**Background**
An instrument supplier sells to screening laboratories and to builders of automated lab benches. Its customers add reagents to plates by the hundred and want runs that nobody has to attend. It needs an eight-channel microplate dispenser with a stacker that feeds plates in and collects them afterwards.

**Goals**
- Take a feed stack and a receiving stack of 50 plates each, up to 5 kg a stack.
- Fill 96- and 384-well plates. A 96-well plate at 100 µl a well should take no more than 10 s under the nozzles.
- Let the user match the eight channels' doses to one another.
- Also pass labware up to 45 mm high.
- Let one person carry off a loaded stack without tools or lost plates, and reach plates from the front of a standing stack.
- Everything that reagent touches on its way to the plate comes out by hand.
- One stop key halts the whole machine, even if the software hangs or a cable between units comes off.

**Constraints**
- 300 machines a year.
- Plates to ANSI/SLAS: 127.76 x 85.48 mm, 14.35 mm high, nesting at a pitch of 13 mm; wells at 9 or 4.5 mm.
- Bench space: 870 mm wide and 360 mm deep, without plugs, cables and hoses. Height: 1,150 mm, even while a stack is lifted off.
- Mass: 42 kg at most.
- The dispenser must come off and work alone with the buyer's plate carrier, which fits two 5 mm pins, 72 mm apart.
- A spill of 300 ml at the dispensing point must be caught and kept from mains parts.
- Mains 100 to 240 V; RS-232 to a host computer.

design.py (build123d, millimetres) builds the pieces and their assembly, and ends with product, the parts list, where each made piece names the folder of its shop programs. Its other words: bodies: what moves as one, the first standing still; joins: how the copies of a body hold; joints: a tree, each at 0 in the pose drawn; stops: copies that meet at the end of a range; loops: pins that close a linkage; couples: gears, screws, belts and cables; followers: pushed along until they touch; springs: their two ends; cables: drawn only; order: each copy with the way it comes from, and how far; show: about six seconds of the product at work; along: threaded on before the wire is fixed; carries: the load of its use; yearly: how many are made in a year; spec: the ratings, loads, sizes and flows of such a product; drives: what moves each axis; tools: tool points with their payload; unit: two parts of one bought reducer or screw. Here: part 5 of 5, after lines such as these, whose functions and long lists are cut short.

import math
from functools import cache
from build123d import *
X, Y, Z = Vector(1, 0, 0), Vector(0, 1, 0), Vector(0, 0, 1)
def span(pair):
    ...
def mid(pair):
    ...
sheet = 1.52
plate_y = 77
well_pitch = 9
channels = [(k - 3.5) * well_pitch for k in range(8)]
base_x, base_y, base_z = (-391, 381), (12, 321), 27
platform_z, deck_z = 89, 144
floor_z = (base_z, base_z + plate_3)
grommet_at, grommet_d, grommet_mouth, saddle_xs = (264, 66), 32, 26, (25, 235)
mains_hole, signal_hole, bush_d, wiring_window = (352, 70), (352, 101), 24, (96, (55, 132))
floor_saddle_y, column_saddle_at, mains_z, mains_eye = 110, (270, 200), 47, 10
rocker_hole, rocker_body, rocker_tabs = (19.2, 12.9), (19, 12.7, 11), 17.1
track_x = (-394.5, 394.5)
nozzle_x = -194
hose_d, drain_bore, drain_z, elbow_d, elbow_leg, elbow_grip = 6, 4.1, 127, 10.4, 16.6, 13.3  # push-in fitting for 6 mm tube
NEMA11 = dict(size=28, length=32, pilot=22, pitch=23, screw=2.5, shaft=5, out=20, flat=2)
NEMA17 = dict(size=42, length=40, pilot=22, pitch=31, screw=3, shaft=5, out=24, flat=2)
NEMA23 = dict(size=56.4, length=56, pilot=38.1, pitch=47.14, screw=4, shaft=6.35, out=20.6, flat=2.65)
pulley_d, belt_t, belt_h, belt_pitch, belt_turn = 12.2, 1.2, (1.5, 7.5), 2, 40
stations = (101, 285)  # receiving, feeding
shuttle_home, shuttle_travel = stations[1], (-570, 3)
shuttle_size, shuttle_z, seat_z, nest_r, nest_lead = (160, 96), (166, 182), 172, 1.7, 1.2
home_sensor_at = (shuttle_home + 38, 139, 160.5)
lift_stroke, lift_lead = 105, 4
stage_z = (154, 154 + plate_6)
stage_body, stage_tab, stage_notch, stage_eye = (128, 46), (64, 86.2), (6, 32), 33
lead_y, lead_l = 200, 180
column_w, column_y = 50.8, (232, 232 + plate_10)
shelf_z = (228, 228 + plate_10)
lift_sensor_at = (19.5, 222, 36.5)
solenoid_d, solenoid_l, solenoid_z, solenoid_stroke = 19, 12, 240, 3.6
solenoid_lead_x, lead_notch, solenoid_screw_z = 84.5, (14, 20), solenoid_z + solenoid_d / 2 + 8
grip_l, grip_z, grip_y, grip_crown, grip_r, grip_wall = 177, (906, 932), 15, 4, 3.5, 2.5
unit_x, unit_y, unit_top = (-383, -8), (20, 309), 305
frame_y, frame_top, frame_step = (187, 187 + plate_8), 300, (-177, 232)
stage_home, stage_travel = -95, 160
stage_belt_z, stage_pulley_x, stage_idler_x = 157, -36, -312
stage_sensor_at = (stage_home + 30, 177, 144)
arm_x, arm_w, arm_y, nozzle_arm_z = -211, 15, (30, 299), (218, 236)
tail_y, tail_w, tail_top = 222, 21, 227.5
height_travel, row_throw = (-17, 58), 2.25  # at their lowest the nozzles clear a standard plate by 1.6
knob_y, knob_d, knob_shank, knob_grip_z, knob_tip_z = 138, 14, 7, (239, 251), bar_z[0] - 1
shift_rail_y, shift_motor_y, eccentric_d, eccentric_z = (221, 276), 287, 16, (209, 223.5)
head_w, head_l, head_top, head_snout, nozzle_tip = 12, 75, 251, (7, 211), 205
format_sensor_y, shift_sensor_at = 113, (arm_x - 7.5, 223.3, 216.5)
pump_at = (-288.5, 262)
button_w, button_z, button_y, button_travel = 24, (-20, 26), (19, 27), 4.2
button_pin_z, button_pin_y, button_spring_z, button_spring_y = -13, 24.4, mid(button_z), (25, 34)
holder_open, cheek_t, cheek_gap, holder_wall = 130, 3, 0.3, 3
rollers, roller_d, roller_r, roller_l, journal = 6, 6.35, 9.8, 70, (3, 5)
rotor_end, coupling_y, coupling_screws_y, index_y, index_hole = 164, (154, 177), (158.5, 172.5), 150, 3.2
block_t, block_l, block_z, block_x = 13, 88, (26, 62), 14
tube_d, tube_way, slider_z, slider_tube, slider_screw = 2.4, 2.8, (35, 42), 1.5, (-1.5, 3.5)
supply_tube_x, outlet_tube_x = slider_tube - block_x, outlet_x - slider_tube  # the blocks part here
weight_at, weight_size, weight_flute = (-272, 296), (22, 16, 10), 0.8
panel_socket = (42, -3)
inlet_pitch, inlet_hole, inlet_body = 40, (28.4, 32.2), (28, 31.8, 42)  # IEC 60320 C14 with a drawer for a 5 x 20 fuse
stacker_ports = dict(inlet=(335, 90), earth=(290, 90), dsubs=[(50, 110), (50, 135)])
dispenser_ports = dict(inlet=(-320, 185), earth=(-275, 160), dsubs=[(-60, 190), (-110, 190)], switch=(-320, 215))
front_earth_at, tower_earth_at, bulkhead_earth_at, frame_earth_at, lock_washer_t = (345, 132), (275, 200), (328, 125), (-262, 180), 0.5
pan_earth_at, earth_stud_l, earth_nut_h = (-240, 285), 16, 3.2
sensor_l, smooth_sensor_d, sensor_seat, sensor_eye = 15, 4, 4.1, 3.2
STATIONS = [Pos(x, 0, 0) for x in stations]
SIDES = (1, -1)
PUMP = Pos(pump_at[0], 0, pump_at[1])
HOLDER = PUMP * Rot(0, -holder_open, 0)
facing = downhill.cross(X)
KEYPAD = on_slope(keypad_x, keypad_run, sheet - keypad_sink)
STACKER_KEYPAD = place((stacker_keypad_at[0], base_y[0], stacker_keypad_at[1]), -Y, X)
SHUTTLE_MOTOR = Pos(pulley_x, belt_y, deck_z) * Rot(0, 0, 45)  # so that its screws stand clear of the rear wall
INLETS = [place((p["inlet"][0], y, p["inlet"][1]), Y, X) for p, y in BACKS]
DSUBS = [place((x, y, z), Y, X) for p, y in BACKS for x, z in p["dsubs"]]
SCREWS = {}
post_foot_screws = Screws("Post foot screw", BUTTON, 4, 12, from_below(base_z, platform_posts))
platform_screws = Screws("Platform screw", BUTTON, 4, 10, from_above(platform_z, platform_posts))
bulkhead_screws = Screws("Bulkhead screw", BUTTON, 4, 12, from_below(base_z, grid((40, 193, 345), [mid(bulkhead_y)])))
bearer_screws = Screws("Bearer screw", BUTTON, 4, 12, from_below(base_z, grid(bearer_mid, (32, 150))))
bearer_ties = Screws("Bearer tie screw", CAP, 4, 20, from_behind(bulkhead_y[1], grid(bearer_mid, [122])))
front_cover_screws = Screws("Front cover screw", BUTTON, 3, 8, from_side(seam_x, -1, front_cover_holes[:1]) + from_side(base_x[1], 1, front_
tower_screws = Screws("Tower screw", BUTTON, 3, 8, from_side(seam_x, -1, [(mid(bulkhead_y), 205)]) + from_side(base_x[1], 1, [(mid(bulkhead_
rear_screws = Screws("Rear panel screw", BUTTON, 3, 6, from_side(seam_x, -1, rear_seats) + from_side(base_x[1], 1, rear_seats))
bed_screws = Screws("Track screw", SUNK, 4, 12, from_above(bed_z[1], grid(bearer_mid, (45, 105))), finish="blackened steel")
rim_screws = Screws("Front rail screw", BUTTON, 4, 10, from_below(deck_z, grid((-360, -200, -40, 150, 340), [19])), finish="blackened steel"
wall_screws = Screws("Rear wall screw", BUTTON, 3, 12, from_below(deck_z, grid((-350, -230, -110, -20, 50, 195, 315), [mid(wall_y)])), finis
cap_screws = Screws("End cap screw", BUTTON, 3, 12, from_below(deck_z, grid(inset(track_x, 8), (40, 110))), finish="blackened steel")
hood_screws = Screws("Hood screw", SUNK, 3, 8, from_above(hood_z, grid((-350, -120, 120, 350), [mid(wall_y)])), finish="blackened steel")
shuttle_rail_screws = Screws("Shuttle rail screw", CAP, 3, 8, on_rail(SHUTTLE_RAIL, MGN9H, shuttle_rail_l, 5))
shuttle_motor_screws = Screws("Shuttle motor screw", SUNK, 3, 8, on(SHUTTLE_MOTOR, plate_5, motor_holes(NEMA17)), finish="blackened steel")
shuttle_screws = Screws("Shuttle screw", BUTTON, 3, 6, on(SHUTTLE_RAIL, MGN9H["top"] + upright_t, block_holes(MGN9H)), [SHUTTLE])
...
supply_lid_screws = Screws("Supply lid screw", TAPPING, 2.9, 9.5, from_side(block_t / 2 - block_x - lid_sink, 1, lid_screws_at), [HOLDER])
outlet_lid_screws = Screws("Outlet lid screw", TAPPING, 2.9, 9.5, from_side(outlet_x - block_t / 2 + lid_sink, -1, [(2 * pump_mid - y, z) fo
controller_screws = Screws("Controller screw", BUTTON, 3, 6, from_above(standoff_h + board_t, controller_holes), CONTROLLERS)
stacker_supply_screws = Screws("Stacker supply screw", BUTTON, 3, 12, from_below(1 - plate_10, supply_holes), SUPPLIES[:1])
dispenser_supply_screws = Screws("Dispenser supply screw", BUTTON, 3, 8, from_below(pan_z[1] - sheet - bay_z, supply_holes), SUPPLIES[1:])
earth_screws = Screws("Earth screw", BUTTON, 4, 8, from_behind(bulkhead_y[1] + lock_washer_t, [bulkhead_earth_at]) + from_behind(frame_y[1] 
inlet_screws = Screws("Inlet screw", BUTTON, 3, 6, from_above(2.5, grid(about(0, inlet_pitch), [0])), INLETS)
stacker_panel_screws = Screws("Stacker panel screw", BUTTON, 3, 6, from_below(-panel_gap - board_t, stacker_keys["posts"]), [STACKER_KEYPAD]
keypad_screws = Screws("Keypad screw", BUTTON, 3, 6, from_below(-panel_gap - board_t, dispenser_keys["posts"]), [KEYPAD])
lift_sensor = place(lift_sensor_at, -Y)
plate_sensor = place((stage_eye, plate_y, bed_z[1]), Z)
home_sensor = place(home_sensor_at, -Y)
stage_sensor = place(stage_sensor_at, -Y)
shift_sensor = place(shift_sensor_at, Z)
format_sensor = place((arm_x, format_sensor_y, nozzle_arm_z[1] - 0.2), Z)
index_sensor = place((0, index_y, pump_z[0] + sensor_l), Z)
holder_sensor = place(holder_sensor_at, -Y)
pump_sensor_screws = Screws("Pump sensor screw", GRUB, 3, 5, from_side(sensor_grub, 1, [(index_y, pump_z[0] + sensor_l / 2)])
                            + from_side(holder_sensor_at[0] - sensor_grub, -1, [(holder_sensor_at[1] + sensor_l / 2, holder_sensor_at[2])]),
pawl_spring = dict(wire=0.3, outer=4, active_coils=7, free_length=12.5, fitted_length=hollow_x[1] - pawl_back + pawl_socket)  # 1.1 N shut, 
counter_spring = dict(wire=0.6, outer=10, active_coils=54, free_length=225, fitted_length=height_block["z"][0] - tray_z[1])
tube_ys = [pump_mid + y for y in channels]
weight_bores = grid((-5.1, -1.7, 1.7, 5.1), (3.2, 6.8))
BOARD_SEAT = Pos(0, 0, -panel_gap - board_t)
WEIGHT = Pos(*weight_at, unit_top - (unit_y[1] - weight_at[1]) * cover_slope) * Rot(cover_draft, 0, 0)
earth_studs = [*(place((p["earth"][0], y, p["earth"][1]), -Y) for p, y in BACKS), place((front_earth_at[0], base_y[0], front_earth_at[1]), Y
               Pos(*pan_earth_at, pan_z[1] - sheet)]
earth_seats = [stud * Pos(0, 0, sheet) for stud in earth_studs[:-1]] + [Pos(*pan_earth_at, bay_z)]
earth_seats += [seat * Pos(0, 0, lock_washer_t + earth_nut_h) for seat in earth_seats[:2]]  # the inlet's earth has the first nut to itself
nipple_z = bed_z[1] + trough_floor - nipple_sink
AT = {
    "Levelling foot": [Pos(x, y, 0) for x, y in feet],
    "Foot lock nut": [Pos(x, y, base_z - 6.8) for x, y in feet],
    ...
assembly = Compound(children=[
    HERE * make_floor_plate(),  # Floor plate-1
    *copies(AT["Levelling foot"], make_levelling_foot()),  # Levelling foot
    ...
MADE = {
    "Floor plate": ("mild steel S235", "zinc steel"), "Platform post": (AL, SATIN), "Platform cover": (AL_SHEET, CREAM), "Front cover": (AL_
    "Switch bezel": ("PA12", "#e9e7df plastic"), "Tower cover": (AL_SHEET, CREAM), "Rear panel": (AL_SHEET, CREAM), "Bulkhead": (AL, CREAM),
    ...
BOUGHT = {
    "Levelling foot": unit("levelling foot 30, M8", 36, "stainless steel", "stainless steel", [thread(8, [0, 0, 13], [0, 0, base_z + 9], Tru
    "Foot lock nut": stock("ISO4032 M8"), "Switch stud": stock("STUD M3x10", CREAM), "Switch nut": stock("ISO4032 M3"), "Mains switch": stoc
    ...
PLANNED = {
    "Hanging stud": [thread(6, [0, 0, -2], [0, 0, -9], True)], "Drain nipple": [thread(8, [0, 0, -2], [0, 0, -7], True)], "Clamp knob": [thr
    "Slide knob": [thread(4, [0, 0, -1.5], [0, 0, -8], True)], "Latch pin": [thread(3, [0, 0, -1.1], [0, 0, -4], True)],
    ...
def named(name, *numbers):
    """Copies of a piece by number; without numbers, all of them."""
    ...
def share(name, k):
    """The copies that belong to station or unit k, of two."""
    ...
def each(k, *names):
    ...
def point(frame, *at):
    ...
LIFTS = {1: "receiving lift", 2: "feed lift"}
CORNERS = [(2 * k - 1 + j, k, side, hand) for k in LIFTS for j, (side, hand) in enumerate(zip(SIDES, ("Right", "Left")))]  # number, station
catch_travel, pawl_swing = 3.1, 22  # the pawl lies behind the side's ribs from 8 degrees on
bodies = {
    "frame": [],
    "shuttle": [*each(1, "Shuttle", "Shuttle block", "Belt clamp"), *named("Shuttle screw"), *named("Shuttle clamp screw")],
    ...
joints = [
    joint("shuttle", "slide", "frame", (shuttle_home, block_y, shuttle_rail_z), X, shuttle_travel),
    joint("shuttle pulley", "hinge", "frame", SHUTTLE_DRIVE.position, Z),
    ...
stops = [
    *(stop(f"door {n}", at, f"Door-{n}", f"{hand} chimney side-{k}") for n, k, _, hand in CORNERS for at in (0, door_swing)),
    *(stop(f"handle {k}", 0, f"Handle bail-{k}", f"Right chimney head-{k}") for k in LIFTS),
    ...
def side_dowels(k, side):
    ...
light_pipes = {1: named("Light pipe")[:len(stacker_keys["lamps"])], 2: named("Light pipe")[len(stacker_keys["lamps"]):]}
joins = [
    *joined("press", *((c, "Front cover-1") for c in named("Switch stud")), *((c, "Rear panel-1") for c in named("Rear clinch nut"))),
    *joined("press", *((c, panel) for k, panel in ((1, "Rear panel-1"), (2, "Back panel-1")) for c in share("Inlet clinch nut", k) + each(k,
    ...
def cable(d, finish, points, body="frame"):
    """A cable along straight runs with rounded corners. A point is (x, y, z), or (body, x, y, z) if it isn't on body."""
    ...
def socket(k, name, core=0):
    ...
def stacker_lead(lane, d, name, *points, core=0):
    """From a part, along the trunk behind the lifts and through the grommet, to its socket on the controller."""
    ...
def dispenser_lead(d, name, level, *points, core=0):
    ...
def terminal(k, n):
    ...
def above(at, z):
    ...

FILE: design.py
def tube(k):
    """The three stretches of channel k: from the weight to the supply block, round the rotor, and over to the nozzle.

    It is one length of platinum-cured silicone tube, 1.4 x 2.4, Shore A 50, with its two collars bonded on 72 apart. Its walls meet on a roller at 34% of stretch,
    and its bore is shut from 46%. The shut holder draws it to 113, or 56% (51 to 62% by its tension screw). It then pulls with 2.6 N, lies on three rollers
    at least, and gives about 0.047 ml a turn."""
    y, fan = tube_ys[k], k - 3.5
    holder = lambda z: ["supply block", point(HOLDER, supply_tube_x, y, z)]
    down, wrap = list((HOLDER * Pos(0, 0, -1)).position - HOLDER.position), roller_r + roller_d / 2 + tube_d / 2
    bore = lambda x: point(WEIGHT, x, *weight_bores[-1 - k])
    px, pz = pump_at
    supply = [["frame", bore(-weight_size[0] / 2), [1, 0, 0]], ["frame", bore(weight_size[0] / 2), [1, 0, 0]],
              ["frame", [-222 - 2.6 * fan, 255, 308], [0, -1, 0]], ["frame", [-275, 184 + 3.4 * fan, 309], [-0.8, -0.6, 0]],
              ["frame", [-345, y + 34 - 2 * fan, 296], [-0.5, -0.7, -0.5]], ["frame", [-362, y + 4, 226], [0, -0.15, -1]], [*holder(block_z[1]), down], [*holder(block_z[0]), down]]
    rotor = [[*holder(block_z[0]), down], ["tube holder", point(HOLDER, -wrap, y, 0), down], ["frame", [px + wrap, y, pz], [0, 0, 1]], ["frame", [px + outlet_tube_x, y, pz + block_z[0]], [0, 0, 1]]]
    outlet = [["frame", [px + outlet_tube_x, y, pz + block_z[0]], [0, 0, 1]], ["frame", [px + outlet_tube_x, y, pz + block_z[1]], [0, 0, 1]], ["frame", [px + outlet_tube_x + 20, y - 4, pz + block_z[1] + 13], [1, -0.1, -0.1]],
              ["nozzle arm", [nozzle_x, plate_y + channels[k], head_top], [0, 0, -1]], ["nozzle arm", [nozzle_x, plate_y + channels[k], nozzle_tip + 14], [0, 0, -1]]]
    return [{"d": tube_d, "finish": "#f1f1ee rubber", "through": through} for through in (supply, rotor, outlet)]


# Rails, alike in both units:
#   mains 100-240 V, 0.4 A: inlet with fuse and filter > rocker switch in the live core > supply, in double-insulated cores, which have a grommet and saddles of their own in the stacker
#   earth from the inlet to the first nut of the panel's stud; from its second nut to the supply, the frame, the covers, and the dispenser's pan and tray. Paint and anodising are masked there
#   24 V, 2.2 A from the supply to the controller: three stepper drivers, chopped to 1.5 A a phase (0.8 A for the lifts, 0.67 A for the row shift), and four solenoid switches, 0.4 A pulses
#   5 V, 0.5 A from the controller's converter: logic, sensors, panel board
# Stacker controller: motor 1 shuttle, 2 receiving lift, 3 feed lift; solenoids 1-4 the catches; sensor 1 shuttle home, 2 and 4 lift homes, 3 and 5 plates; link to the dispenser
# Dispenser controller: motor 1 row shift, 2 pump, 3 carriage; sensor 1 pump index, 2 tube holder shut, 3 plate format, 4 carriage home, 5 row shift home; link and host RS-232
# Like plugs have like pin-outs: power JST VH-2; motors XH-4, solenoids XH-2, host XH-3; sensors PH-3, link PH-4, panel PH-5
# Stop: the dispenser's keypad holds the STOP line high, and a fourth core of the link takes it to the stacker. The red key, a pulled link or a dead dispenser takes it low.
#   In each unit a flip-flop then puts the three drivers to sleep and shuts the solenoid switches, with no help from the processor, and stays so until the start key is pressed
motor_top = shelf_z[1] + NEMA17["length"] - 6
inlet_pin = lambda k, u, v: point(INLETS[k], u, v, -inlet_body[2])
switch_pin = lambda k, u: point(AT["Mains switch"][k], u, 0, -rocker_tabs)
panel_pin = lambda panel, core, behind: point(panel * BOARD_SEAT, panel_socket[0], panel_socket[1] + 2 * core, -behind)
earth_tip = lambda k: point(earth_studs[k], 0, 0, earth_stud_l)
earth_first = lambda k, out: list(earth_seats[k].position + Vector(out * (1, -1)[k], -lock_washer_t - earth_nut_h / 2, 0))
earth_head = lambda k: point(earth_screws.seats[k], 0, 0, 2.2)
mains_d, window_lane_x, hose_x = 2.6, mid(stations) - 30, unit_x[0] - 4.5
power_d, power_cores = 2, ((4, -1), (3, 1))  # 0.5 mm2: the supply's 24 V terminal to pin 1 of the power plug, its 0 V terminal to pin 2
motor_lead = lambda out: point(SHUTTLE_MOTOR, -NEMA17["size"] / 2 - out, 0, 6 - NEMA17["length"])
back_of = lambda at, by: (at[0], at[1] - by, at[2])


def down_the_side(dx, dz):
    """A mains core's way through the bulkhead and the saddle on the floor."""
    (x, z), y = mains_hole, floor_saddle_y
    return [(x + dx, 215, z + dz), (x + dx, 155, z + dz), (x + dx, y + 18, mains_z + dz), (x + dx, y - 20, mains_z + dz)]


def behind_the_lift(x, dy, dz, n):
    """Its way up at x, and through the saddle on the feed lift's column to terminal n of the supply."""
    y, z, end = column_y[1] + mains_z - floor_z[1] + dy, column_saddle_at[1] + dz, terminal(0, n)
    return [(x, y, z - 60), (x, y, z), (column_saddle_at[0] - 20, y, z), (end[0], column_y[0], end[2]), end]


cables = [
    stacker_lead(0, 3.5, "motor 1", motor_lead(0), motor_lead(16), above(motor_lead(16), signal_hole[1] - 5), (signal_hole[0] + 2, 135, signal_hole[1] - 5), (signal_hole[0] + 2, 195, signal_hole[1] - 5),
                 (signal_hole[0] - 28, 215, signal_hole[1] + 4), (signal_hole[0] - 28, 0, signal_hole[1] + 4)),
    *(stacker_lead(k, 3.5, f"motor {k + 1}", (stations[k - 1], lead_y + NEMA17["size"] / 2, motor_top), (stations[k - 1], 0, motor_top)) for k in LIFTS),
    *(stacker_lead(3 + n, 1.3, f"solenoid {n}", (x, plate_y + solenoid_d / 2, solenoid_z + core), (x, 0, solenoid_z + core), core=core)
      for n, k, side, _ in CORNERS for core in (-1, 1) for x in [stations[k - 1] + side * solenoid_lead_x + core]),
    stacker_lead(8, 2, "sensor 1", point(home_sensor, 0, 0, -sensor_l), (home_sensor_at[0], 0, home_sensor_at[2])),
    *(stacker_lead(7 + 2 * k, 2, f"sensor {2 * k}", point(STATIONS[k - 1] * lift_sensor, 0, 0, -sensor_l), (stations[k - 1] + lift_sensor_at[0], 0, lift_sensor_at[2])) for k in LIFTS),
    *(stacker_lead(8 + 2 * k, 2, f"sensor {2 * k + 1}", point(STATIONS[k - 1] * plate_sensor, 0, 0, -sensor_l), (stations[k - 1] + stage_eye, plate_y, z), *((x, y, z) for x, y in way))
      for k, z, way in ((1, 110, [(window_lane_x, 140), (window_lane_x, 0)]),
                        (2, signal_hole[1] - 2, [(signal_hole[0] - 3, 150), (signal_hole[0] - 3, 190), (signal_hole[0] - 34, 205), (signal_hole[0] - 34, 0)]))),
    *(stacker_lead(3, power_d, "power", terminal(0, n), back_of(terminal(0, n), -32), (saddle_xs[1] - 20, 0, terminal(0, n)[2]), core=core) for n, core in power_cores),
    *(stacker_lead(13 + j, 3, name, point(DSUBS[j], 0, 0, -sheet - 10), (stacker_ports["dsubs"][j][0], 0, stacker_ports["dsubs"][j][1])) for j, name in enumerate(("link", "host"))),
    *(cable(2.2, "grey plastic", [panel_pin(STACKER_KEYPAD, core, 0), panel_pin(STACKER_KEYPAD, core, 50), above(socket(0, "panel", core), 66), socket(0, "panel", core)]) for core in (-1, 1)),
    cable(mains_d, "brown plastic", [inlet_pin(0, 7, -2), back_of(inlet_pin(0, 7, -2), 18), *down_the_side(-1.6, 1.6), back_of(switch_pin(0, 2.5), -22), switch_pin(0, 2.5)]),
    cable(mains_d, "brown plastic", [switch_pin(0, -2.5), back_of(switch_pin(0, -2.5), -26), *down_the_side(-1.6, -1.6)[::-1], (mains_hole[0] + 10, 238, mains_hole[1]), *behind_the_lift(mains_hole[0], 0, 1.6, 0)]),
    cable(mains_d, "blue plastic", [inlet_pin(0, -7, -2), back_of(inlet_pin(0, -7, -2), 13), *behind_the_lift(338, -1.6, -1.6, 1)]),
    cable(mains_d, "green plastic", [earth_tip(0), back_of(earth_tip(0), 20), *behind_the_lift(310, 1.6, -1.6, 2)]),
    *(cable(mains_d, "green plastic", [inlet_pin(k, 0, 2), back_of(inlet_pin(k, 0, 2), 18), back_of(earth_first(k, 18), 56), earth_first(k, 18), earth_first(k, 3.5)]) for k in (0, 1)),
    cable(2.2, "green plastic", [earth_tip(0), back_of(earth_tip(0), 14), above(back_of(earth_tip(0), 14), bulkhead_earth_at[1]), back_of(earth_head(0), -100), earth_head(0)]),
    cable(2.2, "green plastic", [earth_tip(0), back_of(earth_tip(0), 14), above(back_of(earth_tip(0), 14), tower_earth_at[1]), (70, 291, tower_earth_at[1]), (38, *tower_earth_at), earth_tip(3)]),
    cable(2.2, "green plastic", [earth_tip(0), back_of(earth_tip(0), 15), *down_the_side(1.6, 1.6), (mains_hole[0], 62, 90), back_of(earth_tip(2), -28), earth_tip(2)]),
    cable(2.2, "green plastic", [earth_tip(1), back_of(earth_tip(1), 20), back_of(earth_head(1), -40), earth_head(1)]),
    cable(2.2, "green plastic", [earth_tip(1), back_of(earth_tip(1), 22), above(earth_tip(4), dispenser_ports["earth"][1]), earth_tip(4)]),

    cable(mains_d, "brown plastic", [inlet_pin(1, 7, -2), back_of(inlet_pin(1, 7, -2), 16), back_of(switch_pin(1, 2.5), 41), switch_pin(1, 2.5)]),
    cable(mains_d, "brown plastic", [switch_pin(1, -2.5), back_of(switch_pin(1, -2.5), 16), above(terminal(1, 0), 205), terminal(1, 0)]),
    *(cable(mains_d, colour, [start, back_of(start, 16), above(terminal(1, n), z), terminal(1, n)]) for colour, start, n, z in (("blue plastic", inlet_pin(1, -7, -2), 1, 175), ("green plastic", earth_tip(1), 2, 150))),
    *(dispenser_lead(power_d, "power", z, terminal(1, n), above(terminal(1, n), z), core=core) for (n, core), z in zip(power_cores, (152, 156))),
    dispenser_lead(3.5, "motor 1", 160, ("nozzle height", arm_x + NEMA11["size"] / 2, shift_motor_y, 174), ("nozzle height", arm_x + 36, shift_motor_y, 174), (-150, 240, 200), (-140, 270, 165)),
    dispenser_lead(3.5, "motor 2", 165, point(PUMP, 0, frame_y[0] + NEMA23["length"] - 8, -NEMA23["size"] / 2), point(PUMP, 0, frame_y[0] + NEMA23["length"] - 8, -60), (-240, 235, 142), (-180, 240, 142)),
    dispenser_lead(3.5, "motor 3", 144, (stage_pulley_x - NEMA17["size"] / 2, frame_y[1] + 34, stage_belt_z), (-80, frame_y[1] + 34, stage_belt_z), (-88, 255, 144)),
    dispenser_lead(2, "sensor 1", 145, point(PUMP * index_sensor, 0, 0, -sensor_l), point(PUMP, 0, index_y, -35.5), point(PUMP, 0, 222, -35.5), (-250, 224, 145)),
    dispenser_lead(2, "sensor 2", 149, point(PUMP * holder_sensor, 0, 0, -sensor_l), point(PUMP * holder_sensor, 0, 0, -112), (pump_at[0] - 15, 252, 215), (-250, 228, 149)),
    dispenser_lead(2, "sensor 3", 150, ("nozzle arm", *point(format_sensor, 0, 0, -sensor_l)), ("nozzle arm", arm_x, format_sensor_y + 3, nozzle_arm_z[0] + 1.5),
                   *(("nozzle arm", arm_x + knob_shank / 2 + 1.3, y, nozzle_arm_z[0] + z) for y, z in ((knob_y - 12, 1.5), (tail_y - 12, 1.5), (tail_y - 4, -1.5))),
                   ("nozzle arm", arm_x + 6, tail_y + 2, nozzle_arm_z[0] - 2), ("nozzle arm", arm_x + 30, tail_y + 6, nozzle_arm_z[0] - 2), (-155, 245, 260), (-125, 245, 235)),  # a loop for the nozzles' rise
    dispenser_lead(2, "sensor 4", 134, point(stage_sensor, 0, 0, -sensor_l), (stage_sensor_at[0], 205, stage_sensor_at[2]), (-75, 225, stage_sensor_at[2] - 12)),
    dispenser_lead(2, "sensor 5", 144, ("nozzle height", *point(shift_sensor, 0, 0, -sensor_l)), ("nozzle height", *above(shift_sensor_at, 188)), ("nozzle height", arm_x + 30, 230, 188),
                   (-150, 255, 225), (-120, 255, 200), (-114, 238, 146)),  # a like loop, and on under the frame's post
    *(dispenser_lead(3, name, 186 + 8 * j, point(DSUBS[2 + j], 0, 0, -sheet - 10), point(DSUBS[2 + j], 0, 0, -45), (-76 - 12 * j, 245, 190 + 4 * j)) for j, name in enumerate(("link", "host"))),
    *(dispenser_lead(2.2, "panel", 200 + 2 * core, panel_pin(KEYPAD, core, 0), panel_pin(KEYPAD, core, 40), core=core) for core in (-1, 1)),
    cable(5, "black rubber", [point(DSUBS[0], 0, 0, 34), point(DSUBS[0], 0, 0, 58), point(DSUBS[2], 0, 0, 70), point(DSUBS[2], 0, 0, 34)]),
    # The drain hose, 4 x 6, falls all the way: over the tray's rim, along the dispenser's left side and off the back to a waste bottle
    cable(hose_d, "black rubber", [(nozzle_x - elbow_leg + elbow_grip, plate_y, drain_z), (nozzle_x - 60, plate_y, drain_z), (hose_x, plate_y, drain_z - 4), (hose_x, 200, platform_z + 4),
                                   (hose_x, base_y[1] + 16, platform_z + hose_d / 2 + 0.5), (hose_x, base_y[1] + 22, hose_d / 2), (hose_x, base_y[1] + 60, hose_d / 2)]),
    *(stretch for k in range(len(channels)) for stretch in tube(k)),
]

# ---------------------------------------------------------------- order of assembly


def put(what, way=Z, travel=60, **more):
    return [{"put": [what] if isinstance(what, str) else what, **(more or {"from": list(way), "travel": travel})}]


def group(name, *steps):
    return [{"group": name, "steps": [s for step in steps for s in step]}]


def drive(name, which=None, travel=0):
    """Screws go in along their own axes; those that point the same way share a step."""
    places, ways = SCREWS[name].places if name in SCREWS else AT[name], {}
    for copy in which or named(name):
        out = Plane(places[int(copy.rpartition("-")[2]) - 1]).z_dir
        ways.setdefault(tuple(round(v, 4) for v in out), []).append(copy)
    return [step for way, names in ways.items() for step in put(names, way, travel or SCREWS[name].length + 1)]


def beside(block, way, steps):
    """Steps for which a rail's block is slid out of the way."""
    return [{**step, "aside": {block: list(way)}} for step in steps]


def lift_steps(k):
    mine = lambda name: drive(name, share(name, k))
    return (
        group(f"lift arm {k}", put(f"Lift carriage-{k}"), put(f"Lift arm-{k}", -Z), mine("Lift arm screw"))
        + group(f"lift {k}", put(f"Lift column-{k}"), drive("Column dowel", share("Column dowel", k), 12), put(each(k, "Lift rail", "Lift block"), -Y), mine("Lift rail screw"),
                put(f"Sensor-{k + 1}", Y, 25), put(f"Sensor nut-{2 * k}", -Y, 15),
                put(f"@lift arm {k}", -Y), mine("Lift carriage screw"), put(f"Lift post-{k}"), mine("Lift post screw"),
                put(f"Lead nut-{k}", Z, 15), mine("Lead nut screw"),
                group(f"lift drive {k}", put(f"Motor shelf-{k}"), put(each(k, "Lift motor", "Lead screw"), Z, 200), mine("Lift motor screw")),
                put(f"@lift drive {k}", Z, 200), mine("Shelf screw"))
        + put(f"@lift {k}", Z, 250) + mine("Column screw"))


def chimney_steps(k):
    steps = []
    for n, _, side, hand in [c for c in CORNERS if c[1] == k]:
        pair = lambda name: drive(name, named(name, 2 * n - 1, 2 * n))
        steps += group(f"catch {n}", put(f"Pawl housing-{n}"), put(f"Pawl-{n}", -X * side, 20), put(f"Pawl pin-{n}", -Y, 45), put(f"Pawl spring-{n}", X * side, 10),
                       drive("Pawl stop screw", each(n, "Pawl stop screw"), 8))
        steps += group(f"door {n}", put(f"Door-{n}"), put(f"Door pin-{2 * n - 1}", -Z, 15), put(f"Door pin-{2 * n}", Z, 15),
                       put(f"Door washer-{3 * n - 2}", -Z, 10), put(f"Door washer-{3 * n - 1}", Z, 12), put(f"Door spring-{n}", Z, 12), put(f"Door washer-{3 * n}", Z, 10))
        steps += group(f"chimney side {n}", put(f"{hand} chimney side-{k}"), put(side_dowels(k, side), Y, 8), put(f"@catch {n}", -Z), pair("Pawl housing screw"), drive("Pawl nose screw", each(n, "Pawl nose screw"), 10),
                       put(f"{hand} door lug-{k}", -Y, 30), pair("Lug screw"),
                       put(f"@door {n}", Z, 20), put(f"{hand} chimney head-{k}"), pair("Head screw"), drive("Handle stop screw", each(n, "Handle stop screw")))
    mine = lambda name: drive(name, share(name, k))
    return (
        steps + group(f"handle {k}", put(f"Handle bail-{k}"), put(f"Handle grip-{k}", -Y, 20), mine("Grip screw"))
        + group(f"chimney {k}", put(f"Hanger plate-{k}"), put([f"@chimney side {2 * k - 1}"], -Y), put([f"@chimney side {2 * k}"], -Y), mine("Hanger screw"),
                put(f"Chimney tie-{k}", Y), mine("Tie screw"), put(f"@handle {k}", Z), drive("Handle pivot", share("Handle pivot", k), 15))
        + put(f"@chimney {k}", path=[[0, 0, 55], [0, -150, 0]]))


def panel_steps(k, name, plate, frame):
    out = Plane(frame).z_dir
    board = group(f"{name} board".lower(), put(f"{name} board-1"), put(f"{name} display-1", out, 15))
    screws = drive("Keypad screw" if k == 2 else "Stacker panel screw")
    return board, put(plate), put(share("Panel standoff", k), out, 12), put(f"{name} film-1", out, 10), put(light_pipes[k], out, 10), put(f"{name} mat-1", -out, 10), put(f"@{name} board".lower(), -out, 15), screws


def earth_stud(k):
    return put(f"Earth stud-{k}", -Plane(earth_studs[k - 1]).z_dir, 20)


def earth_nuts(*numbers):
    return [step for k in numbers for name in ("Earth washer", "Earth nut") for step in drive(name, each(k, name), 18)]


def back_steps(k, panel):
    return (put(panel), put(share("Inlet clinch nut", k), -Y, 8), earth_stud(k), earth_nuts(k, k + 5), put(f"Mains inlet-{k}", Y), drive("Inlet screw", share("Inlet screw", k)), put(f"Inlet boot-{k}", -Y, 25),
            put(named("Serial socket", 2 * k - 1, 2 * k), -Y, 15), put(share("Jack post", k), Y, 10))


def controller_steps(k):
    return put(share("Board spacer", k), Z, 10) + put(f"Controller board-{k}") + drive("Controller screw", share("Controller screw", k))


def belt_drive_steps(k, name, up):
    return (put(each(k, "Belt motor", "Belt motor shaft"), -up, 40) + drive(f"{name} motor screw") + put(f"Pulley-{k}", up, 25) + drive("Pulley screw", each(k, "Pulley screw"))
            + put(each(k, "Idler", "Idler hub"), up, 15) + drive(f"{name} idler screw") + put(f"Idler nut-{k}", -up, 10))


stacker_board, *stacker_panel = panel_steps(1, "Panel", "Platform cover-1", STACKER_KEYPAD)
keypad_board, *keypad = panel_steps(2, "Keypad", "Keypad plate-1", KEYPAD)

order = [step for steps in (
    put("Floor plate-1"), put(named("Foot lock nut"), -Z, 10), put(named("Levelling foot"), -Z, 20), put(named("Platform post")), drive("Post foot screw"),
    controller_steps(1), put(named("Cable saddle") + ["Mains saddle-1"]), lift_steps(1), lift_steps(2), put("Mains saddle-2", Y, 20),
    group("bulkhead", put("Bulkhead-1"), drive("Bulkhead dowel", travel=12), put("Power supply-1", Y), drive("Stacker supply screw")),
    put("@bulkhead", Z, 280), drive("Bulkhead screw"), drive("Shelf tie screw"),
    *(group(f"bearer {k}", put(f"Track bearer-{k}"), *(drive(name, share(name, k), 12) for name in ("Bearer dowel", "Track dowel"))) + put(f"@bearer {k}", Z, 120) for k in (1, 2)),
    drive("Bearer screw"), drive("Bearer tie screw"), put(named("Bulkhead grommet"), Y, 20), put("Earth washer-8", Y, 10), drive("Earth screw", ["Earth screw-1"]),

    group("rear wall", put("Rear wall-1"), drive("Rear wall dowel", travel=12), put(each(1, "Shuttle rail", "Shuttle block"), -Y), beside("Shuttle block-1", -X * 35, drive("Shuttle rail screw")), put("Sensor-1", Y, 20), put("Sensor nut-1", -Y, 10),
          put("Shuttle-1", -Y), drive("Shuttle screw")),
    group("track", put("Track bed-1"), put(named("Lift collar", 1, 2), Z, 10), put("Shaft seal-1", Z, 10), put(named("Plate sensor"), -Z, 20), put(named("Sensor nut", 3, 5), -Z, 15), belt_drive_steps(1, "Shuttle", Z),
          put("@rear wall"), drive("Rear wall screw"), put("Shuttle belt-1", in_place="wound"),
          put("Belt clamp-1", -X, 40), drive("Shuttle clamp screw", travel=25), put("Front rail-1"), drive("Front rail screw"), put("Hood-1"), drive("Hood screw")),
    group("front cover", put("Front cover-1"), put(named("Switch stud"), -Y, 12), put("Switch bezel-1", Y, 15), put(named("Switch nut"), Y, 10), put("Mains switch-1", -Y, 25), put("Switch boot-1", Y, 25),
          earth_stud(3), earth_nuts(3)),
    put("@track", Z, 200), drive("Track screw", travel=50),
    put("@front cover", -Y, 320), drive("Front cover screw"), put("Grommet-1", -X, 10),
    *(group(f"end cap {k}", put(f"{hand} end cap-1"), drive("Buffer", each(k, "Buffer"), 10)) + put(f"@end cap {k}") for k, hand in ((1, "Left"), (2, "Right"))), drive("End cap screw"),
    *(group(f"stage {k}", put(f"Lift stage-{k}"), put(share("Stage pin", k), -Z, 10)) + put(f"@stage {k}", Z, 80) for k in LIFTS),
    put(named("Breakaway washer")), drive("Breakaway screw", travel=20),
    put("Trough-1"), put("Drain O-ring-1", Z, 10), put("Drain nipple-1", Z, 25), put("Drain elbow-1", -Z, 15),

    *(group(f"support {n}", put(f"{hand} support-{k}"), drive("Support dowel", named("Support dowel", 2 * n - 1, 2 * n), 12),
            put(each(n, "Solenoid", "Plunger"), -X * side, 15), drive("Solenoid screw", each(n, "Solenoid screw"), 30), *([put("Plate guard-1", -Z, 15), drive("Guard screw")] if n == 2 else []))
      + put(f"@support {n}", -Y, 170) for n, k, side, hand in CORNERS),
    drive("Support screw"),
    *(group(f"seat {k}", put(f"Chimney seat-{k}"), drive("Seat dowel", share("Seat dowel", k), 12), put(f"Hanging stud-{2 * k - 1}", -Y, 15)) + put(f"@seat {k}", -Y) for k in LIFTS),
    drive("Seat screw"), put(named("Plate guide", 1, 2), -Y), drive("Guide screw"),
    group("tower cover", put("Tower cover-1"), earth_stud(4), earth_nuts(4)), put("@tower cover", Y, 170), drive("Tower screw"),
    group("rear panel", *back_steps(1, "Rear panel-1"), drive("Rear clinch nut", travel=8)), put("@rear panel", Y), drive("Rear panel screw"),
    stacker_board, group("platform", *stacker_panel), put("@platform", path=[[0, 0, 8], [-420, 0, 0]]), drive("Platform screw"),
    *(group(f"bracket {k}", put(f"Bracket foot-{k}"), put(f"Bracket upright-{k}"), drive("Upright screw", share("Upright screw", k)), put(f"Hanging stud-{2 * k}", -Y, 15)) + put(f"@bracket {k}") for k in LIFTS),
    drive("Bracket screw"),

    *(group(f"disc {k}", put(f"Rotor disc-{k}"), put(share("Roller bush", k), Y * side, 10)) for k, side in zip((1, 2), SIDES)),
    group("rotor", put("Rotor shaft-1"), put("@disc 2", Y, 45), put(named("Roller"), -Y, 15), put("@disc 1", -Y, 25), drive("Disc screw")),
    group("pump front", put("Pump front-1"), put(each(1, "Bearing spring", "Holder stop"), Y, 15), put(each(1, "Button pin", "Button spring"), -Y, 20),
          put("Push button-1", -Y, 20), put("Latch pin-1", Y, 25), put(each(1, "Cover magnet", "Cover pin"), X, 10)),
    group("tube holder", put("Tube holder-1"), put(named("Block pin") + ["Holder lever-1"], Plane(HOLDER).x_dir * -1, 15), put("@rotor", Plane(HOLDER).x_dir, 30),
          *(put(each(k, "Bearing outer ring", "Bearing inner ring"), -Y * side, 35) for k, side in zip((1, 2), SIDES))),
    group("pump", put("Pump block-1"), put("Smooth sensor-3", Y, 50), put("Smooth sensor-2", -Z, 20), drive("Pump sensor screw", travel=20),
          put(each(2, "Cover magnet", "Cover pin"), X, 10), put("@tube holder", -Y, 30), put("@pump front", -Y, 15), put("Pump top-1"), drive("Pump top screw"),
          put("Coupling-1", Y, 40), put(each(1, "Pump motor", "Pump motor shaft"), Y, 30), drive("Pump motor screw"), drive("Coupling screw", travel=20)),
    group("nozzle arm", put("Nozzle arm-1"), put("Smooth sensor-1", -Z, 20), drive("Format sensor screw"), put("Format slide-1"), put("Slide knob-1", -Y, 12),
          put(named("Slide washer"), Z, 10), put(share("Slide screw", 1), Z, 12)),
    group("height carriage", put("Height carriage-1"), put(named("Ball bush"), Z, 50), put(each(1, "Shift motor", "Shift motor shaft"), -Z, 30), drive("Shift motor screw"), put("Eccentric-1", Z, 20), drive("Eccentric screw"),
          put(each(1, "Shift rail", "Shift block"), Z, 20), *(beside("Shift block-1", Y * 6 * side, drive("Shift rail screw", [c])) for c, side in zip(named("Shift rail screw"), SIDES)),
          put("Sensor-5", -Z, 20), put("Clamp bar-1"), put(named("Bar washer"), Z, 25), put(share("Slide screw", 2), Z, 30), put("@nozzle arm"), drive("Nozzle arm screw")),
    group("stage carriage", put("Stage carriage-1"), put(named("Stage post"), -Y, 20)),
    group("dispenser frame", put("Frame-1"), drive("Frame dowel", travel=12), drive("Carriage stop", travel=12),
          put(named("Frame post"), Y, 20), drive("Frame post screw"), put("Sensor-4", Y, 25), put("Sensor nut-6", -Y, 15), belt_drive_steps(2, "Carriage", -Y),
          put("Earth washer-9", Y, 10), drive("Earth screw", ["Earth screw-2"]), put(each(1, "Carriage rail", "Carriage block"), -Y), drive("Carriage rail screw"),
          put("@stage carriage", -Y), drive("Carriage screw"), put("Carriage belt-1", in_place="wound"), put("Belt clamp-2", -X, 30), drive("Carriage clamp screw")),
    keypad_board, group("keypad", *keypad),
    group("cover", put("Dispenser cover-1"), put("@keypad", path=[[0, -4, 0], list(facing * 25)]), put("Scale holder-1", facing, 10), put("Height scale-1", facing, 10)),
    group("back panel", *back_steps(2, "Back panel-1"), put("Mains switch-2", Y, 25), put("Switch boot-2", -Y, 25)),
    group("pan", put("Dispenser pan-1"), earth_stud(5)),
    group("dispenser", put("Spill tray-1"), put("@pan", -Z), earth_nuts(5), put(named("Rubber foot"), -Z, 15), drive("Rubber foot screw"), controller_steps(2), put("Power supply-2"), drive("Dispenser supply screw"),
          put(named("Guide rod"), Z, 20), put(named("Counter spring"), Z, 200), put("@height carriage", Z, 150), put("@dispenser frame", path=[[0, 0, 5], [0, -300, 0]]), drive("Frame screw"),
          put("Rod bracket-1"), drive("Rod bracket screw"), put("Clamp jaw-1", -Y, 170), put("Clamp knob-1", Z, 35),
          put("@cover", -Y, 320), drive("Cover screw"), put("Head holder-1", X, 20), drive("Head holder screw"), put("@pump", -Y, 120), drive("Pump screw"),
          put("@back panel", Y), drive("Back panel screw")),
    put("@dispenser", path=[[0, 0, 4], [0, 320, 0]]), put(named("Link plug"), Y, 10),

    *(group(f"slider {k}", put(f"Tube slider-{k}"), put(f"Tube collar-{k}", Plane(HOLDER).z_dir, 10)) for k in range(1, len(channels) + 1)),
    group("supply block", put("Supply block-1"), put(named("Slider spring"), -Plane(HOLDER).z_dir, 25), *(put(f"@slider {k}", -Plane(HOLDER).z_dir, 20) for k in range(1, len(channels) + 1)), drive("Tension screw"),
          put("Supply lid-1", Plane(HOLDER).x_dir, 10), drive("Supply lid screw")),
    group("outlet block", put("Outlet block-1"), put(share("Tube collar", 2), -X, 10), put("Outlet lid-1", -X, 10), drive("Outlet lid screw")),
    group("nozzle head", put("Nozzle head-1"), put(named("Nozzle"), -Z, 15), put("Head lid-1", X, 10), drive("Head lid screw")),
    put("@supply block", Plane(HOLDER).x_dir, 12), put("@outlet block", X, 20), put("Pump cover-1", path=[[4, 0, 0], [0, -170, 0]]), put("@nozzle head"), put("Inlet weight-1"),
    chimney_steps(1), chimney_steps(2),
) for step in steps]

first_column = nozzle_x - shuttle_home + 5.5 * well_pitch
feed_catches, feed_lift, receiving_lift = ("catch 3", "catch 4"), LIFTS[2], LIFTS[1]

product = {
    "name": "Microplate dispenser with stacker",
    "yearly": 300,
    "pieces": {**{name: {"folder": name.lower().replace(" ", "_"), "material": material, "finish": finish, **({"threads": PLANNED[name]} if name in PLANNED else {})}
                  for name, (material, finish) in MADE.items()}, **BOUGHT},
    "bodies": bodies,
    "joins": joins,
    "joints": joints,
    "stops": stops,
    "loops": [{"between": ["nozzle arm", "row shift"], "type": "slot", "at": [arm_x + row_throw, shift_motor_y, eccentric_z[1] - 2], "axis": list(Z), "along": list(X)}],
    "couples": [
        *(c for k, axis in ((1, "shuttle"), (2, "carriage")) for c in (
            {"follows": f"{axis} pulley", "drive": axis, "ratio": 360 / belt_turn, "between": each(k, "Pulley", "Belt clamp"), "belt": f"{axis.capitalize()} belt-1"},
            {"follows": f"{axis} idler", "drive": f"{axis} pulley", "between": each(k, "Idler", "Pulley"), "belt": f"{axis.capitalize()} belt-1"})),
        *({"follows": f"{lift} screw", "drive": lift, "ratio": -360 / lift_lead, "between": each(k, "Lead screw", "Lead nut"), "unit": True} for k, lift in LIFTS.items())],
    "followers": [{"joint": f"pawl {n}", "between": each(n, "Pawl nose screw", "Plunger"), "toward": -1} for n, *_ in CORNERS],
    "springs": [
        *({"copy": f"Pawl spring-{n}", "from": [f"pawl {n}", point(seat, 0, 0, 0)], "to": ["frame", point(seat, 0, 0, pawl_spring["fitted_length"])]} for n, seat in enumerate(AT["Pawl spring"], 1)),
        {"copy": "Button spring-1", "from": ["pump button", point(PUMP, 0, button_spring_y[0], button_spring_z)], "to": ["frame", point(PUMP, 0, button_spring_y[1], button_spring_z)]},
        *({"copy": f"Counter spring-{k}", "from": ["frame", point(seat, 0, 0, 0)], "to": ["nozzle height", point(seat, 0, 0, counter_spring["fitted_length"])]} for k, seat in enumerate(AT["Counter spring"], 1))],
    # Steppers run at about 0.7 of their holding torque. Belts: 0.3 N m on 6.37 mm. Lifts: 0.22 N m holding at 0.8 A, on a lead of 4 at 40%, so that they stall under 150 N.
    "drives": [
        {"joint": "shuttle", "by": each(1, "Belt motor", "Belt motor shaft"), "rated": 45, "peak": 65, "speed": 300},
        {"joint": "carriage", "by": each(2, "Belt motor", "Belt motor shaft"), "rated": 45, "peak": 65, "speed": 100},
        *({"joint": lift, "by": each(k, "Lift motor", "Lead screw"), "rated": 100, "peak": 140, "speed": 50} for k, lift in LIFTS.items()),
        *({"joint": f"catch {n}", "by": each(n, "Solenoid", "Plunger"), "rated": 3, "peak": 8, "speed": 240} for n, *_ in CORNERS),
        {"joint": "row shift", "by": each(1, "Shift motor", "Shift motor shaft"), "rated": 0.04, "peak": 0.06, "speed": 900},
        {"joint": "pump", "by": each(1, "Pump motor", "Pump motor shaft"), "rated": 0.75, "peak": 1.1, "speed": 1800}],
    "tools": [
        {"on": "Shuttle-1", "at": [shuttle_home, plate_y, seat_z], "payload_kg": 0.3},
        *({"on": f"Lift stage-{k}", "at": [stations[k - 1], plate_y, stage_z[1]], "payload_kg": 5} for k in LIFTS)],
    "carries": [{"on": share("Pawl", k), "newtons": 50} for k in LIFTS],
    "cables": cables,
    "order": order,
    "show": [
        {"move": {"pump button": button_travel}, "seconds": 0.2}, {"move": {"tube holder": holder_open}, "seconds": 0.6}, {"move": {"pump button": 0}, "seconds": 0.2},
        {"move": {feed_lift: lift_stroke, "carriage": -stage_travel}, "seconds": 0.8}, {"move": dict.fromkeys(feed_catches, catch_travel), "seconds": 0.2},
        {"move": {feed_lift: lift_stroke - 15}, "seconds": 0.2}, {"move": dict.fromkeys(feed_catches, 0), "seconds": 0.2}, {"move": {feed_lift: 0, "carriage": 0}, "seconds": 0.7},
        {"move": {"shuttle": first_column, "row shift": -90}, "seconds": 0.9},
        {"move": {"shuttle": first_column - 11 * well_pitch, "pump": -720}, "seconds": 0.9, "steady": True}, {"move": {"row shift": 90}, "seconds": 0.2},
        {"move": {"shuttle": first_column, "pump": -1440}, "seconds": 0.9, "steady": True},
        {"move": {"shuttle": stations[0] - shuttle_home, "row shift": 0}, "seconds": 0.6},
        {"move": {receiving_lift: lift_stroke}, "seconds": 0.7}, {"move": {receiving_lift: 0}, "seconds": 0.6}, {"move": {"shuttle": 0}, "seconds": 0.4}],
    "spec": {"size": [span(track_x), None, grip_z[1]], "grams": 38100, "volts": 230, "watts": 70,
             "flows": [{"of": "water", "bar": 0, "in": [nozzle_x, plate_y, nipple_z], "out": [nozzle_x - elbow_leg + 1, plate_y, drain_z], "bore": 4}]},
}
